I came back from the shop of a science centre. They want an unpowered single-wheel rolling robot, a desk toy: one wheel on the table, and above it a head with two round eyes, like the distance sensor on a classroom robot. You push it with a finger, it rolls off, and the head stays on top and nods. They expect to sell 100 a year to adults and to teenagers from 14 up. The box will say so. One toy will stand on the counter, where visitors push it all day.

What they need:

- It goes into their gift carton, 50 mm long in the rolling direction, 40 mm wide and 70 mm high inside.
- It weighs no more than 40 g.
- It stands by itself, and does not fall over when the table is tipped 15 degrees sideways.
- It rolls both ways. While it rolls steadily the head leans no more than 25 degrees, and when it stops the head comes upright by itself.
- A brisk push, up to about 0.5 m/s, must not bring the head down onto the table.
- People lean on things. The wheel must take 50 N from a hand pressing down on it.
- The head should seem to float, so whatever carries it should catch the eye as little as possible.
- Visitors will pick it up by the head. Nothing may come off in ordinary handling.
- It lives indoors, in dry rooms with some dust. Nobody will charge, oil or adjust it.

The maker is a one-person filament-printing shop. It keeps no stock of hardware, and there is no time for gluing or for trimming prints by hand.

## Design

**What keeps the head up**

With no power, only gravity can hold the head up. Something heavy must hang below the wheel's axis, joined to the head, while the wheel turns freely round it. Magnets through the rim could carry a loose head, but the shop stocks none. So I make a rigid pendulum: a weight inside a hollow wheel, an axle out through one side, and an arm that climbs past the wheel to the head.

The carton allows 50 mm of length. I take a 45 mm wheel, which leaves 2.5 mm at each end for wrapping. A 2.7 mm rim leaves a room of 19.8 mm radius and 22 mm width. With 1 mm of air all round, a half drum of 18.8 mm radius and 20 mm width fits. In steel that drum would weigh 11 cm³ × 7.85 = 87 g, twice the limit for the whole toy, and a small steel slug is hardware the shop lacks. In solid PLA it weighs about 14 g with its centre 8 mm below the axis. After bevels and hub that gives about 107 g mm.

Against it stand head and arm. The head weighs about 1.2 g at 32.5 mm, or 39 g mm, and the arm adds about 10. That leaves 58 g mm on a pendulum of 16.6 g, so its centre lies 3.5 mm below the axis.

Every gram in the head counts. A solid face between the eyes would weigh 1.5 g where my open one weighs 0.6 g. The extra 30 g mm would leave the centre only 1.6 mm down and more than double the lean. So the face is a frame with walls of about one printed line, the sleeve round it is a single 0.6 mm line, and both are ABS, a sixth lighter than PLA.

**Bearings and lean**

Friction at the journals drags the head along as the wheel turns. The sine of the lean is roughly friction × journal radius / depth of the centre: 0.3 × 3.2 / 3.5 gives about 16 degrees, and a friction of 0.4 gives about 21. The rule reads slightly high, so I count on 15 at a friction of 0.3. The journals must therefore be slim. The near one surrounds the arm's stub, an octagon 4.5 mm across flats. With 0.1 mm of play a side and about 0.65 mm of wall at the corners, the journal comes to 6.4 mm. Both bores are 6.8 mm. PLA journals run in PETG bores, dry or with dry PTFE. Grease would drag the head and hold dust. Thrust collars only 4.5 mm in radius keep the side rubbing close to the axis, with 0.4 mm of end float.

**A wheel that shuts without screws**

A cup with a lid would be two different prints. I use two equal halves, so one print serves twice. Each prints with its side on the bed, which makes bore and tread round. Three lips on each half enter three rebates in the other and centre it. A hook in each lip snaps into a notch. It is 0.9 mm thick, 12.4 mm long to its ledge, and bends 0.6 mm: 1.5 × 0.9 × 0.6 / 12.4² = 0.5% strain, or about 10 MPa at 2 GPa. But the hook prints upright, so this pulls its layers apart at a square root. Closing the wheel is to be tested, and if a hook cracks, its root needs a round. The slots for the hooks begin just inside the tread's edge, so the wall is whole under that edge. The parting lies in a groove 0.4 mm deep, so the seam never touches the table.

The tread reaches 7.5 mm to each side of centre. The toy's centre of mass is about 20.6 mm up, so it tips at atan(7.5 / 20.6) = 20 degrees, less about one for the arm on one side.

**One slim arm**

Two arms would stiffen the head, but a hoop with a stub at each end cannot be threaded into the wheel in one piece. It would need another joint, and would frame the wheel where the customer wants a floating head. One arm it is, 1.8 mm thick and 4.5 mm deep, running upright, then 45 degrees inward, then level, 2.7 mm over the tread. It prints flat in PETG, so the strands follow the bends. Stub, key and neck share its front flat, and the octagon's facets rise at 45 degrees without support.

Pressed down at the head, the bar lands on the tread after 2.7 mm. That takes about 1.6 N, and 1.6 × 17.1 / 2.43 mm³ is 11 MPa, which is harmless. Sideways is worse: 3 N at the eyes with the wheel held gives 3 × 30 / 2.43 = 37 MPa, about where I expect the bar to stay bent.

The arm's key ends in two prongs with square barbs that lock in the weight. Going in, they strain 1.5 × 1.15 × 0.55 / 9.55² = 1.0%. They stay bent by 0.15 mm, so the head cannot lean in the key's play. The key is off centre and enters only with the weight opposite the head. A shorter fork on the neck locks the face at 1.1% strain, and the neck passes through a hole in the sleeve and so pins it.

**Why the near journal is a separate piece**

The weight prints with its socket on the bed and can carry a clean journal only on top. A journal underneath would need support, and so trimming. The near journal is therefore an axle pin, slid on the stub. Its 9 mm boss covers the bore from outside. It could not pass a 6.8 mm bore anyway, so it has to enter from that side.

**Assembly and service**

At 100 toys a year everything is printed, seven pieces in six shapes. There are no bought parts and no cables. The face slides into the sleeve, and the neck snaps in from below. The axle pin goes on the stub, and key and pin pass through one wheel half. The weight snaps on while the wheel is still open and the key can be seen. The second half closes it. All snaps lock for good, so nothing can be repaired. A broken arm means a new toy.

**Check against the brief**

- Carton: met, at 45 × 31.6 × 59.6 mm in 50 × 40 × 70.
- Mass: met on paper. I carry 25 g as the nominal figure, but my sum of the pieces, printed solid, comes to about 33 g, against 40 allowed. To be weighed.
- Sideways tilt of 15 degrees: met by calculation, at about 19.
- Rolling lean of 25 degrees, both ways: 15 to 21 dry by calculation. To be tested on real prints.
- Upright at rest: the whole toy rocks on its tread until the weight is lowest. To be tested.
- Push to 0.5 m/s: I estimate a swing of 42 to 72 degrees, depending on friction, and the head meets the table at 114. To be tested. A much harder shove with dry journals may bring it down.
- 50 N on the wheel: I estimate 12 MPa across the layers, against about 17 that they bear. To be tested. This holds for a hand on the tread. The head sits above the middle of the wheel, and its thin walls are not made for 50 N. A hand from above meets it first, so this stays open: I have to ask the shop whether the head must bear that load too. If so, head and arm must be made stronger.
- Floating head: met as far as one arm allows, with a 1.8 mm edge seen from the front.
- Picked up by the head: met for the toy's own weight, even at the far end of the head, where 0.3 N × 30 mm / 2.43 mm³ is 4 MPa in the bar. A rough grip can exceed the 3 N sideways that bends it, so handling by visitors is to be tested. If the bar stays bent, it must become thicker than 1.8 mm, with the balance worked out again.
- Nothing comes off: the barbs should hold a straight pull of about 40 N, but only about 7 N at one end of the head. What the wheel's hooks hold is still to be worked out. To be tested.
- No charging, oiling or adjusting: met. Wear of the dry bearings in dust, with a day-long push on the counter, is to be tested.
- No hardware or glue: met. No trimming: no piece needs support, but journals and bores may need strings cleaned off. To be tested.
- Ages 14 and up: the label is needed. The arm is the weak spot, the price of a light, slim look. A fall from a table onto the head may bend or break it, and that frees small parts. Small children visit a science centre too, and a label on a box does not keep them from the counter. So I hand over the counter toy on a written condition: it stands where small children cannot reach it, with staff close by who pick up every piece if it falls and breaks. Until the shop has such a place, the toy stays off the counter.
- 100 a year: met with printing alone, at about two toys or 66 g of filament a week.

design.py (build123d, millimetres) builds the pieces and their assembly, and ends with product, the parts list, where each made piece names the folder of its shop programs. Its other words: bodies: what moves as one, the first standing still; joins: how the copies of a body hold; joints: a tree, each at 0 in the pose drawn; rolls: how it runs on the floor; rocks: how it rocks; order: each copy with the way it comes from, and how far; show: about six seconds of the product at work; along: threaded on before the wire is fixed; yearly: how many are made in a year; spec: the ratings, loads, sizes and flows of such a product.

FILE: design.py
"""An unpowered rolling toy. A weight hangs in the hollow wheel and keeps the head on top."""

import math

from build123d import *


LEAD_IN = 0.4  # on bores, lips, the far journal and the key's socket
ROOT_BLEND = 0.3  # at the foot of the arm's stub and of the far journal
BARB_LAND = 0.2  # the flat tip of every barb
BARB_RAMP = 30  # degrees, the lead-in of every barb
NOTCH_PLAY = 0.1  # round a barb's tip

# Wheel, outside
WHEEL_R = 22.5
HALF_W = 13.6  # the halves meet in the middle of the groove
TREAD_HALF_W = 7.5
SHOULDER_R = 3.5
SHOULDER_ANGLE = 60
SIDE_R = 18
BEVEL = 2.3
GROOVE_W = 3.7
GROOVE_DEPTH = 0.4

# Wheel, inside
ROOM_R = 19.8
ROOM_W = 22
ROOM_BEVEL = 1.6

# Lips and rebates take turns round the rim, so that two equal halves fit each other
LIPS = 3
LIP_T = 1
LIP_H = 3
LIP_PLAY = 0.1  # a side
LIP_END_PLAY = 1  # degrees at each end

# A snap hook stands in the middle of each lip; the hooks shut the wheel for good
HOOK_T = 0.9
HOOK_ANGLE = 14
HOOK_ROOT = 7.2  # below the parting; the wall stays whole under the tread's edge, where the floor bears
HOOK_REACH = 5.2  # to the barb, past the parting
HOOK_GAP = 0.5  # behind the hook
HOOK_SLIT = 2  # degrees beside the hook
HOOK_CATCH = 0.6
HOOK_LEDGE = 0.4  # the square part of the catch, over a 45 degree corbel
HOOK_PLAY = 0.2  # behind the corbel, as the ledge and the notch's roof are printed over air and droop toward each other

# Plain bearings, as slim as the arm's stub allows. They run dry, or with dry PTFE; grease would drag the head along
JOURNAL_D = 6.4
BORE_D = 6.8
BORE_SINK = 1.4  # sets the running gap back from the wheel's side, behind the boss
END_FLOAT = 0.4  # between the wheel's thrust collars and the weight

# Counterweight
WEIGHT_GAP = 1  # all round the weight
WEIGHT_BEVEL = 1
HUB_R = 4.5  # the weight's hub and the wheel's thrust collars
WEIGHT_R = ROOM_R - WEIGHT_GAP
WEIGHT_W = ROOM_W - 2 * WEIGHT_GAP

# Axle pin: the near journal, whose head is the boss
BOSS_D = 9
BOSS_PROUD = 2.6
BOSS_GAP = 0.7  # along the axis, from its cone to the bore's countersink
PIN_LEAD_IN = 0.3
BOSS_END = HALF_W + BOSS_PROUD
PIN_L = BOSS_END - WEIGHT_W / 2

# Arm; stub, key and neck are flush with the bar's front, so that all lie on the printer's bed
ARM_W = 4.5
ARM_T = 1.8  # pressed down, it lands on the tread unharmed; it yields to about 3 N sideways at the head
ARM_TIP = 0.9
ARM_KNEE_Z = 19.4
ARM_SLANT = 45
ARM_BEND_R = 6.5
ARM_OVER_TREAD = 2.7
NECK_FREE = 1
ARM_UNDER = WHEEL_R + ARM_OVER_TREAD

# Key and neck end in forks with square barbs, which lock for good and hold a pull of 40 N; the bar yields first
FORK_PLAY = 0.1  # a side; the prongs are splayed to take it up
FORK_SLIT = 0.9
FORK_CATCH = 0.4  # each barb
FORK_NOSE = 0.1  # relief inside each tip
LEDGE_PLAY = 0.15  # behind the barbs, so that they are sure to click
KEY_H = 3.2
KEY_W = 3.7  # off centre, so that the arm enters only opposite the weight
KEY_SOLID = 13.2  # from the bar to the prongs
KEY_REACH = 22.4  # from the bar to the ledges
KEY_PRELOAD = 0.15  # by which each prong stays bent, so that the head cannot lean in the key's play
NECK_FORK_W = 2.5
NECK_REACH = 6.2  # from the shoulder to the ledges; it leaves the socket a roof one line thick

# Head
HEAD_H = 9.1
HEAD_DEPTH = 16.2  # 54 layers of 0.3
HEAD_WALL = 0.6
NECK_PLAY = 0.15
FACE_PLAY = 0.2  # a side
FACE_RECESS = 0.5  # front and back
FACE_SKIN = 0.6  # front, back and the socket's two ends
FACE_RIB = 0.5
FACE_LEAD_IN = 0.3
SOCKET_WALL = 1  # under the barbs
EYE_D = 6.5
EYE_PITCH = 15.8
SLEEVE_ROOM = HEAD_H - 2 * HEAD_WALL
FACE_H = SLEEVE_ROOM - 2 * FACE_PLAY
FACE_DEPTH = HEAD_DEPTH - 2 * FACE_RECESS
EYE_Z = ARM_UNDER + ARM_T + NECK_FREE + HEAD_H / 2

LEAN = 15  # degrees while it rolls on dry bearings, at a friction of 0.3; 5 with PTFE
NOD = 114  # degrees each way, where the head meets the floor


def octagon(across):
    """The section of neck and stub."""
    with BuildSketch() as section:
        RegularPolygon(across / 2, 8, major_radius=False, rotation=22.5)
    return section.sketch


def run(rise, angle):
    """The length of a ramp."""
    return rise / math.tan(math.radians(angle))


def fork(width, reach, solid=0, preload=0):
    """Two splayed prongs with square barbs along +X; the slit between them begins solid from the shoulder."""
    edge, slit, splay = width / 2, FORK_SLIT / 2, FORK_PLAY + preload
    pad, back = edge + splay, reach + LEDGE_PLAY
    tip = back + BARB_LAND + run(FORK_CATCH + preload, BARB_RAMP)
    with BuildSketch() as outline:
        Polygon((solid, slit), (back, slit + splay), (tip, slit + splay + FORK_NOSE), (tip, edge + FORK_PLAY),
                (back + BARB_LAND, pad + FORK_CATCH), (back, pad + FORK_CATCH), (back, pad), (solid, edge), align=None)
        mirror(about=Plane.XZ)
        if solid:
            Rectangle(solid, width, align=(Align.MIN, Align.CENTER))
    return outline.sketch


def fork_room(width, reach, across, preload=0):
    """The socket for that fork: a throat, two square ledges, and behind them a room of that width for the barbs."""
    barb_l = BARB_LAND + run(FORK_CATCH + preload, BARB_RAMP)
    with BuildSketch() as outline:
        Rectangle(reach, width + 2 * FORK_PLAY, align=(Align.MIN, Align.CENTER))
        with Locations((reach, 0)):
            Rectangle(barb_l + 2 * LEDGE_PLAY, across, align=(Align.MIN, Align.CENTER))
    return outline.sketch


def keyed(outline, play):
    """The key or its socket, along +X: that outline, flush with the bar's front and trimmed to the stub's facets."""
    front, facets = Plane.XZ.offset(ARM_W / 2 + play) * outline, Plane.YZ * octagon(ARM_W + 2 * play)
    with BuildPart() as key:
        extrude(front, amount=KEY_W + 2 * play, dir=(0, 1, 0))
        extrude(facets, amount=2 * KEY_REACH, mode=Mode.INTERSECT)
    return key.part


def sector(angle, *points):
    """A profile of (radius, height) points, turned about Z evenly to both sides of +X."""
    with BuildPart() as piece:
        with BuildSketch(Plane.XZ.rotated((0, 0, -angle / 2))):
            Polygon(*points, align=None)
        revolve(axis=Axis.Z, revolution_arc=angle)
    return piece.part


def make_wheel_half():
    """One of two equal cups. The axis is Z, the side lies on z = 0 and the parting at HALF_W."""
    bore_r, floor, thrust_face = BORE_D / 2, HALF_W - ROOM_W / 2, HALF_W - (WEIGHT_W + END_FLOAT) / 2
    groove_r, groove_edge = WHEEL_R - GROOVE_DEPTH, HALF_W - GROOVE_W / 2
    tread_edge, bevel_foot = (WHEEL_R, HALF_W - TREAD_HALF_W), (SIDE_R + BEVEL, BEVEL)

    span, slot_angle = 180 / LIPS, HOOK_ANGLE + 2 * HOOK_SLIT
    lip_r, lip_top = ROOM_R + LIP_T, HALF_W + LIP_H
    rebate_r, rebate_floor = lip_r + LIP_PLAY, HALF_W - LIP_H - LEAD_IN
    hook_in, hook_root, relief_r = lip_r - HOOK_T, HALF_W - HOOK_ROOT, lip_r + HOOK_GAP
    barb_r, barb_z = rebate_r + HOOK_CATCH, HALF_W + HOOK_REACH
    ledge_r, hook_top = barb_r - HOOK_LEDGE, barb_z + BARB_LAND + run(barb_r - lip_r, BARB_RAMP)
    notch_r, notch_top = barb_r + NOTCH_PLAY, HALF_W - HOOK_REACH + ledge_r - rebate_r + HOOK_PLAY
    notch_tip, notch_floor = HALF_W - HOOK_REACH - BARB_LAND - NOTCH_PLAY, 2 * HALF_W - hook_top - LEAD_IN

    rebate = sector(span + LIP_END_PLAY,
                    (WEIGHT_R, rebate_floor), (rebate_r, rebate_floor), (rebate_r, lip_top), (WEIGHT_R, lip_top))
    notch = sector(slot_angle,
                   (WEIGHT_R, notch_floor), (rebate_r, notch_floor), (notch_r, notch_tip), (notch_r, notch_top),
                   (rebate_r, notch_top), (rebate_r, rebate_floor), (WEIGHT_R, rebate_floor))
    relief = sector(slot_angle,
                    (WEIGHT_R, hook_root), (relief_r, hook_root), (relief_r, lip_top), (WEIGHT_R, lip_top))
    hook = sector(HOOK_ANGLE,
                  (hook_in, hook_root), (lip_r, hook_root), (lip_r, barb_z - (ledge_r - lip_r)), (ledge_r, barb_z),
                  (barb_r, barb_z), (barb_r, barb_z + BARB_LAND), (lip_r, hook_top), (hook_in, hook_top))

    with BuildPart() as half:
        # Cup: shoulder, cove, bevel, side, bore, thrust collar, room, lip, parting, groove and tread
        with BuildSketch(Plane.XZ):
            with BuildLine():
                shoulder = JernArc(tread_edge, (0, -1), SHOULDER_R, -SHOULDER_ANGLE)
                TangentArc(shoulder @ 1, bevel_foot, tangent=shoulder % 1)
                Polyline(bevel_foot, (SIDE_R, 0), (bore_r + BORE_SINK, 0), (bore_r, BORE_SINK),
                         (bore_r, thrust_face - LEAD_IN), (bore_r + LEAD_IN, thrust_face),
                         (HUB_R, thrust_face), (HUB_R + thrust_face - floor, floor),
                         (ROOM_R - ROOM_BEVEL, floor), (ROOM_R, floor + ROOM_BEVEL),
                         (ROOM_R, lip_top), (lip_r - LEAD_IN, lip_top), (lip_r, lip_top - LEAD_IN), (lip_r, HALF_W),
                         (groove_r, HALF_W), (groove_r, groove_edge + GROOVE_DEPTH), (WHEEL_R, groove_edge), tread_edge)
            make_face()
        revolve(axis=Axis.Z)
        # Rebates for the other half's lips, each with a notch for its hook
        with PolarLocations(0, LIPS):
            add(rebate + notch, mode=Mode.SUBTRACT)
        # A hook in the middle of each lip, standing free of lip and rim
        with PolarLocations(0, LIPS, start_angle=span):
            add(relief, mode=Mode.SUBTRACT)
            add(hook)
    return half.part


def make_counterweight():
    """A half drum under its hub. The axis is Z, the near face lies on z = 0, and the drum hangs toward -Y."""
    journal_r, top = JOURNAL_D / 2, WEIGHT_W / 2 + HALF_W - END_FLOAT
    socket = keyed(fork_room(KEY_H, KEY_REACH, ARM_W + 2 * FORK_PLAY, KEY_PRELOAD), FORK_PLAY)
    with BuildPart() as weight:
        # Half drum with bevelled rims; its moment is twice that of arm and head
        with BuildSketch(Plane.XZ) as drum:
            Rectangle(WEIGHT_R, WEIGHT_W, align=(Align.MAX, Align.MIN))
            chamfer(drum.vertices().group_by(Axis.X)[0], WEIGHT_BEVEL)
        revolve(axis=Axis.Z, revolution_arc=180)
        # Hub, and the far journal, which ends just inside the wheel's side
        with BuildSketch(Plane.XZ):
            Polygon((0, 0), (HUB_R, 0), (HUB_R, WEIGHT_W), (journal_r + ROOT_BLEND, WEIGHT_W), (journal_r, WEIGHT_W + ROOT_BLEND),
                    (journal_r, top - LEAD_IN), (journal_r - LEAD_IN, top), (0, top), align=None)
        revolve(axis=Axis.Z)
        # Socket for the arm's key
        with Locations(Plane((0, 0, -PIN_L), x_dir=(0, 0, 1), z_dir=(0, 1, 0))):
            add(socket, mode=Mode.SUBTRACT)
        chamfer(weight.faces().sort_by(Axis.Z)[0].inner_wires()[0].edges(), LEAD_IN)
    return weight.part


def make_axle_pin():
    """The boss and the near journal, held between bar and weight on the arm's stub. The axis is Z, the boss lies on z = 0."""
    boss_r, journal_r = BOSS_D / 2, JOURNAL_D / 2
    boss_h = BOSS_PROUD + BORE_D / 2 + BORE_SINK - boss_r - BOSS_GAP
    hole = octagon(ARM_W + 2 * FORK_PLAY)
    with BuildPart() as pin:
        # Boss; behind it a cone and the journal
        with BuildSketch(Plane.XZ):
            Polygon((0, 0), (boss_r, 0), (boss_r, boss_h), (journal_r, boss_h + boss_r - journal_r),
                    (journal_r, PIN_L - PIN_LEAD_IN), (journal_r - PIN_LEAD_IN, PIN_L), (0, PIN_L), align=None)
        revolve(axis=Axis.Z)
        # Hole for the stub
        extrude(hole, amount=PIN_L, mode=Mode.SUBTRACT)
        chamfer(pin.faces().sort_by(Axis.Z)[0].inner_wires()[0].edges(), LEAD_IN)
    return pin.part


def make_arm():
    """The bent arm with its key and neck. The origin is on the wheel's axis, in its centre plane."""
    upright_x, level_z, shoulder_z = -BOSS_END - ARM_T / 2, ARM_UNDER + ARM_T / 2, EYE_Z - SLEEVE_ROOM / 2
    elbow_x = upright_x + (level_z - ARM_KNEE_Z) / math.tan(math.radians(ARM_SLANT))
    neck_fork = Plane((0, 0, shoulder_z), x_dir=(0, 0, 1), z_dir=(0, 1, 0)) * fork(NECK_FORK_W, NECK_REACH)
    neck_section = Plane.XY.offset(ARM_UNDER) * octagon(ARM_W)
    flank = Plane.YZ.offset(-BOSS_END)
    stub_section, stub_foot = flank * octagon(ARM_W), flank * octagon(ARM_W + 2 * ROOT_BLEND)
    stub_end = flank.offset(PIN_L - 2 * LEAD_IN) * octagon(ARM_W)
    key = keyed(fork(KEY_H, KEY_REACH, KEY_SOLID, KEY_PRELOAD), 0)
    with BuildPart() as arm:
        # The neck's fork, trimmed to the neck's facets so that it passes the sleeve
        extrude(neck_fork, amount=ARM_W / 2, both=True)
        extrude(neck_section, amount=EYE_Z, mode=Mode.INTERSECT)
        # Neck, whose top is the face's shoulder
        extrude(neck_section, amount=shoulder_z - ARM_UNDER)
        # Bar: upright, slanted, level
        with BuildSketch(Plane.XZ):
            with BuildLine():
                FilletPolyline((upright_x, -ARM_W / 2), (upright_x, ARM_KNEE_Z), (elbow_x, level_z), (0, level_z),
                               radius=ARM_BEND_R)
            trace(line_width=ARM_T)
        extrude(amount=ARM_W / 2, both=True)
        # Pointed lower end
        with BuildSketch(flank):
            Polygon((-ARM_W / 2, -ARM_W / 2), (0, -ARM_W / 2 - ARM_TIP), (ARM_W / 2, -ARM_W / 2), align=None)
        extrude(amount=-ARM_T)
        # Stub for the axle pin, with a blended foot and a tapered end, kept to the bar's width
        extrude(stub_foot, amount=ROOT_BLEND, taper=45)
        extrude(stub_section, amount=PIN_L - 2 * LEAD_IN)
        extrude(stub_end, amount=2 * LEAD_IN, taper=45)
        Box(4 * EYE_Z, ARM_W, 4 * EYE_Z, mode=Mode.INTERSECT)
        # Key
        with Locations((-BOSS_END, 0, 0)):
            add(key)
        # Round ends to both slits
        with Locations((KEY_SOLID - BOSS_END, 0, 0), (0, 0, shoulder_z)):
            Cylinder(FORK_SLIT / 2, ARM_W, rotation=(90, 0, 0), mode=Mode.SUBTRACT)
    return arm.part


def make_face_insert():
    """The insert with the two eyes. The origin is midway between the eyes, which look along -Y."""
    inside, socket_half = FACE_DEPTH / 2 - FACE_SKIN, ARM_W / 2 + FORK_PLAY
    post_x, post_y = NECK_FORK_W / 2 + FORK_PLAY + SOCKET_WALL, socket_half + FACE_SKIN
    underside = Plane((0, 0, -SLEEVE_ROOM / 2), x_dir=(0, 0, 1), z_dir=(0, 1, 0))
    socket = underside * fork_room(NECK_FORK_W, NECK_REACH, 2 * post_x)
    with BuildPart() as face:
        # Body, with a lead-in at the back for the sleeve
        with BuildSketch(Plane.XZ):
            SlotCenterToCenter(EYE_PITCH, FACE_H)
        extrude(amount=FACE_DEPTH / 2, both=True)
        chamfer(face.edges().group_by(Axis.Y)[-1], FACE_LEAD_IN)
        # Open between the eyes, where the sleeve covers it, which keeps the head light
        with BuildSketch(Plane.XZ):
            Rectangle(EYE_PITCH, HEAD_H)
            with GridLocations(EYE_PITCH, 0, 2, 1):
                Circle(FACE_H / 2, mode=Mode.SUBTRACT)
        extrude(amount=inside, both=True, mode=Mode.SUBTRACT)
        # Post on two ribs, which ramp up to the sleeve's springy flats and keep it from rattling
        with BuildSketch(Plane.YZ):
            Polygon((-inside, 0), (inside, 0), (inside, FACE_H / 2), (post_y, SLEEVE_ROOM / 2), (-post_y, SLEEVE_ROOM / 2),
                    (-inside, FACE_H / 2), align=None)
            mirror(about=Plane.XZ)
        extrude(amount=post_x, both=True)
        with GridLocations(0, inside + post_y, 1, 2):
            Box(2 * (post_x - FACE_RIB), inside - post_y, HEAD_H, mode=Mode.SUBTRACT)
        # Eyes
        with BuildSketch(Plane.XZ):
            with GridLocations(EYE_PITCH, 0, 2, 1):
                Circle(EYE_D / 2)
        extrude(amount=FACE_DEPTH / 2, both=True, mode=Mode.SUBTRACT)
        # Socket for the neck's fork, with a window for each barb; its roof refuses the neck if the face is upside down
        extrude(socket, amount=socket_half, both=True, mode=Mode.SUBTRACT)
        chamfer(face.faces().sort_by(Axis.Z)[0].inner_wires()[0].edges(), FACE_LEAD_IN)
    return face.part


def make_head_shell():
    """The sleeve round the face, pinned by the neck. The origin is midway between the eyes."""
    neck_hole = octagon(ARM_W + 2 * NECK_PLAY)
    with BuildPart() as shell:
        # Sleeve, one printed line thick
        with BuildSketch(Plane.XZ):
            SlotCenterToCenter(EYE_PITCH, HEAD_H)
            SlotCenterToCenter(EYE_PITCH, SLEEVE_ROOM, mode=Mode.SUBTRACT)
        extrude(amount=HEAD_DEPTH / 2, both=True)
        # Hole for the neck
        extrude(neck_hole, amount=-HEAD_H / 2, mode=Mode.SUBTRACT)
    return shell.part


if __name__ == "__main__":
    wheel_half = make_wheel_half()
    assembly = Compound(children=[
        Location((-WEIGHT_W / 2, 0, WHEEL_R), (90, 90, 0)) * make_counterweight(),  # Counterweight-1
        Location((-BOSS_END, 0, WHEEL_R), (0, 90, 0)) * make_axle_pin(),  # Axle pin-1
        Location((-HALF_W, 0, WHEEL_R), (0, 90, 0)) * wheel_half,  # Wheel half-1
        Location((HALF_W, 0, WHEEL_R), (0, -90, 0)) * wheel_half,  # Wheel half-2
        Location((0, 0, WHEEL_R)) * make_arm(),  # Arm-1
        Location((0, 0, WHEEL_R + EYE_Z)) * make_face_insert(),  # Face insert-1
        Location((0, 0, WHEEL_R + EYE_Z)) * make_head_shell(),  # Head shell-1
    ])

TURQUOISE = "#45d2d4 plastic"
AXLE = [0, 0, WHEEL_R]

# A push or a slope moves the toy: it has no motor, supply, board or cable.
# It is a desk toy for ages 14 and up, and is kept from small children: its slim arm can be broken, which frees small parts.
product = {
    "name": "Rolling robot",
    "yearly": 100,
    "pieces": {
        "Wheel half": {"folder": "wheel_half", "material": "PETG", "finish": "#a0a0a0 plastic"},
        "Counterweight": {"folder": "counterweight", "material": "PLA", "finish": TURQUOISE},
        "Axle pin": {"folder": "axle_pin", "material": "PLA", "finish": TURQUOISE},
        "Arm": {"folder": "arm", "material": "PETG", "finish": TURQUOISE},
        "Face insert": {"folder": "face_insert", "material": "ABS", "finish": TURQUOISE},
        "Head shell": {"folder": "head_shell", "material": "ABS", "finish": "white plastic"},
    },
    # The pendulum is the body that stands still, but only gravity holds it: it leans by LEAN while rolling
    "bodies": {
        "pendulum": ["Counterweight-1", "Axle pin-1", "Arm-1", "Face insert-1", "Head shell-1"],
        "wheel": ["Wheel half-1", "Wheel half-2"],
    },
    "joins": [
        ["Wheel half-2", "Wheel half-1", "snap"],
        ["Arm-1", "Counterweight-1", "snap"],  # this also shuts the axle pin in, on the arm's stub
        ["Arm-1", "Face insert-1", "snap"],  # the neck also pins the head shell
    ],
    "joints": [{"name": "wheel", "type": "hinge", "on": "pendulum", "moves": "wheel", "at": AXLE, "axis": [1, 0, 0]}],
    "rolls": {"along": [0, -1, 0], "wheels": [["wheel", "Wheel half-1", "Wheel half-2"]]},
    "rocks": {"axis": [1, 0, 0], "centre": AXLE, "range": [-NOD, NOD]},
    # The weight is snapped on while the wheel is still open, so that key and socket can be seen and held.
    "order": [
        {"put": ["Wheel half-1"]},
        {"group": "top", "steps": [
            {"put": ["Head shell-1"]},
            {"put": ["Face insert-1"], "from": [0, -1, 0], "travel": 20},
            {"put": ["Arm-1"], "from": [0, 0, -1], "travel": 12},
            {"put": ["Axle pin-1"], "from": [1, 0, 0], "travel": 26},
        ]},
        {"put": ["@top"], "from": [-1, 0, 0], "travel": 40},
        {"put": ["Counterweight-1"], "from": [1, 0, 0], "travel": 25},
        {"put": ["Wheel half-2"], "from": [1, 0, 0], "travel": 50},
    ],
    "show": [
        {"move": {"roll": 150, "rock": LEAN}, "seconds": 1.6},
        {"move": {"rock": -20}, "seconds": 0.5},
        {"move": {"roll": 0, "rock": -LEAN}, "seconds": 1.6},
        {"move": {"rock": 70}, "seconds": 0.9},
        {"move": {"rock": -45}, "seconds": 0.7},
        {"move": {"rock": 20}, "seconds": 0.6},
        {"move": {"rock": 0}, "seconds": 0.5},
    ],
    "spec": {
        "size": [2 * WHEEL_R, BOSS_END + ARM_T + HALF_W, WHEEL_R + EYE_Z + HEAD_H / 2],
        "grams": 25,
        "loads": [{"on": "Wheel half-2", "newtons": 50, "way": [0, 0, -1], "at": [TREAD_HALF_W / 2, 0, 2 * WHEEL_R]}],  # a hand
    },
}
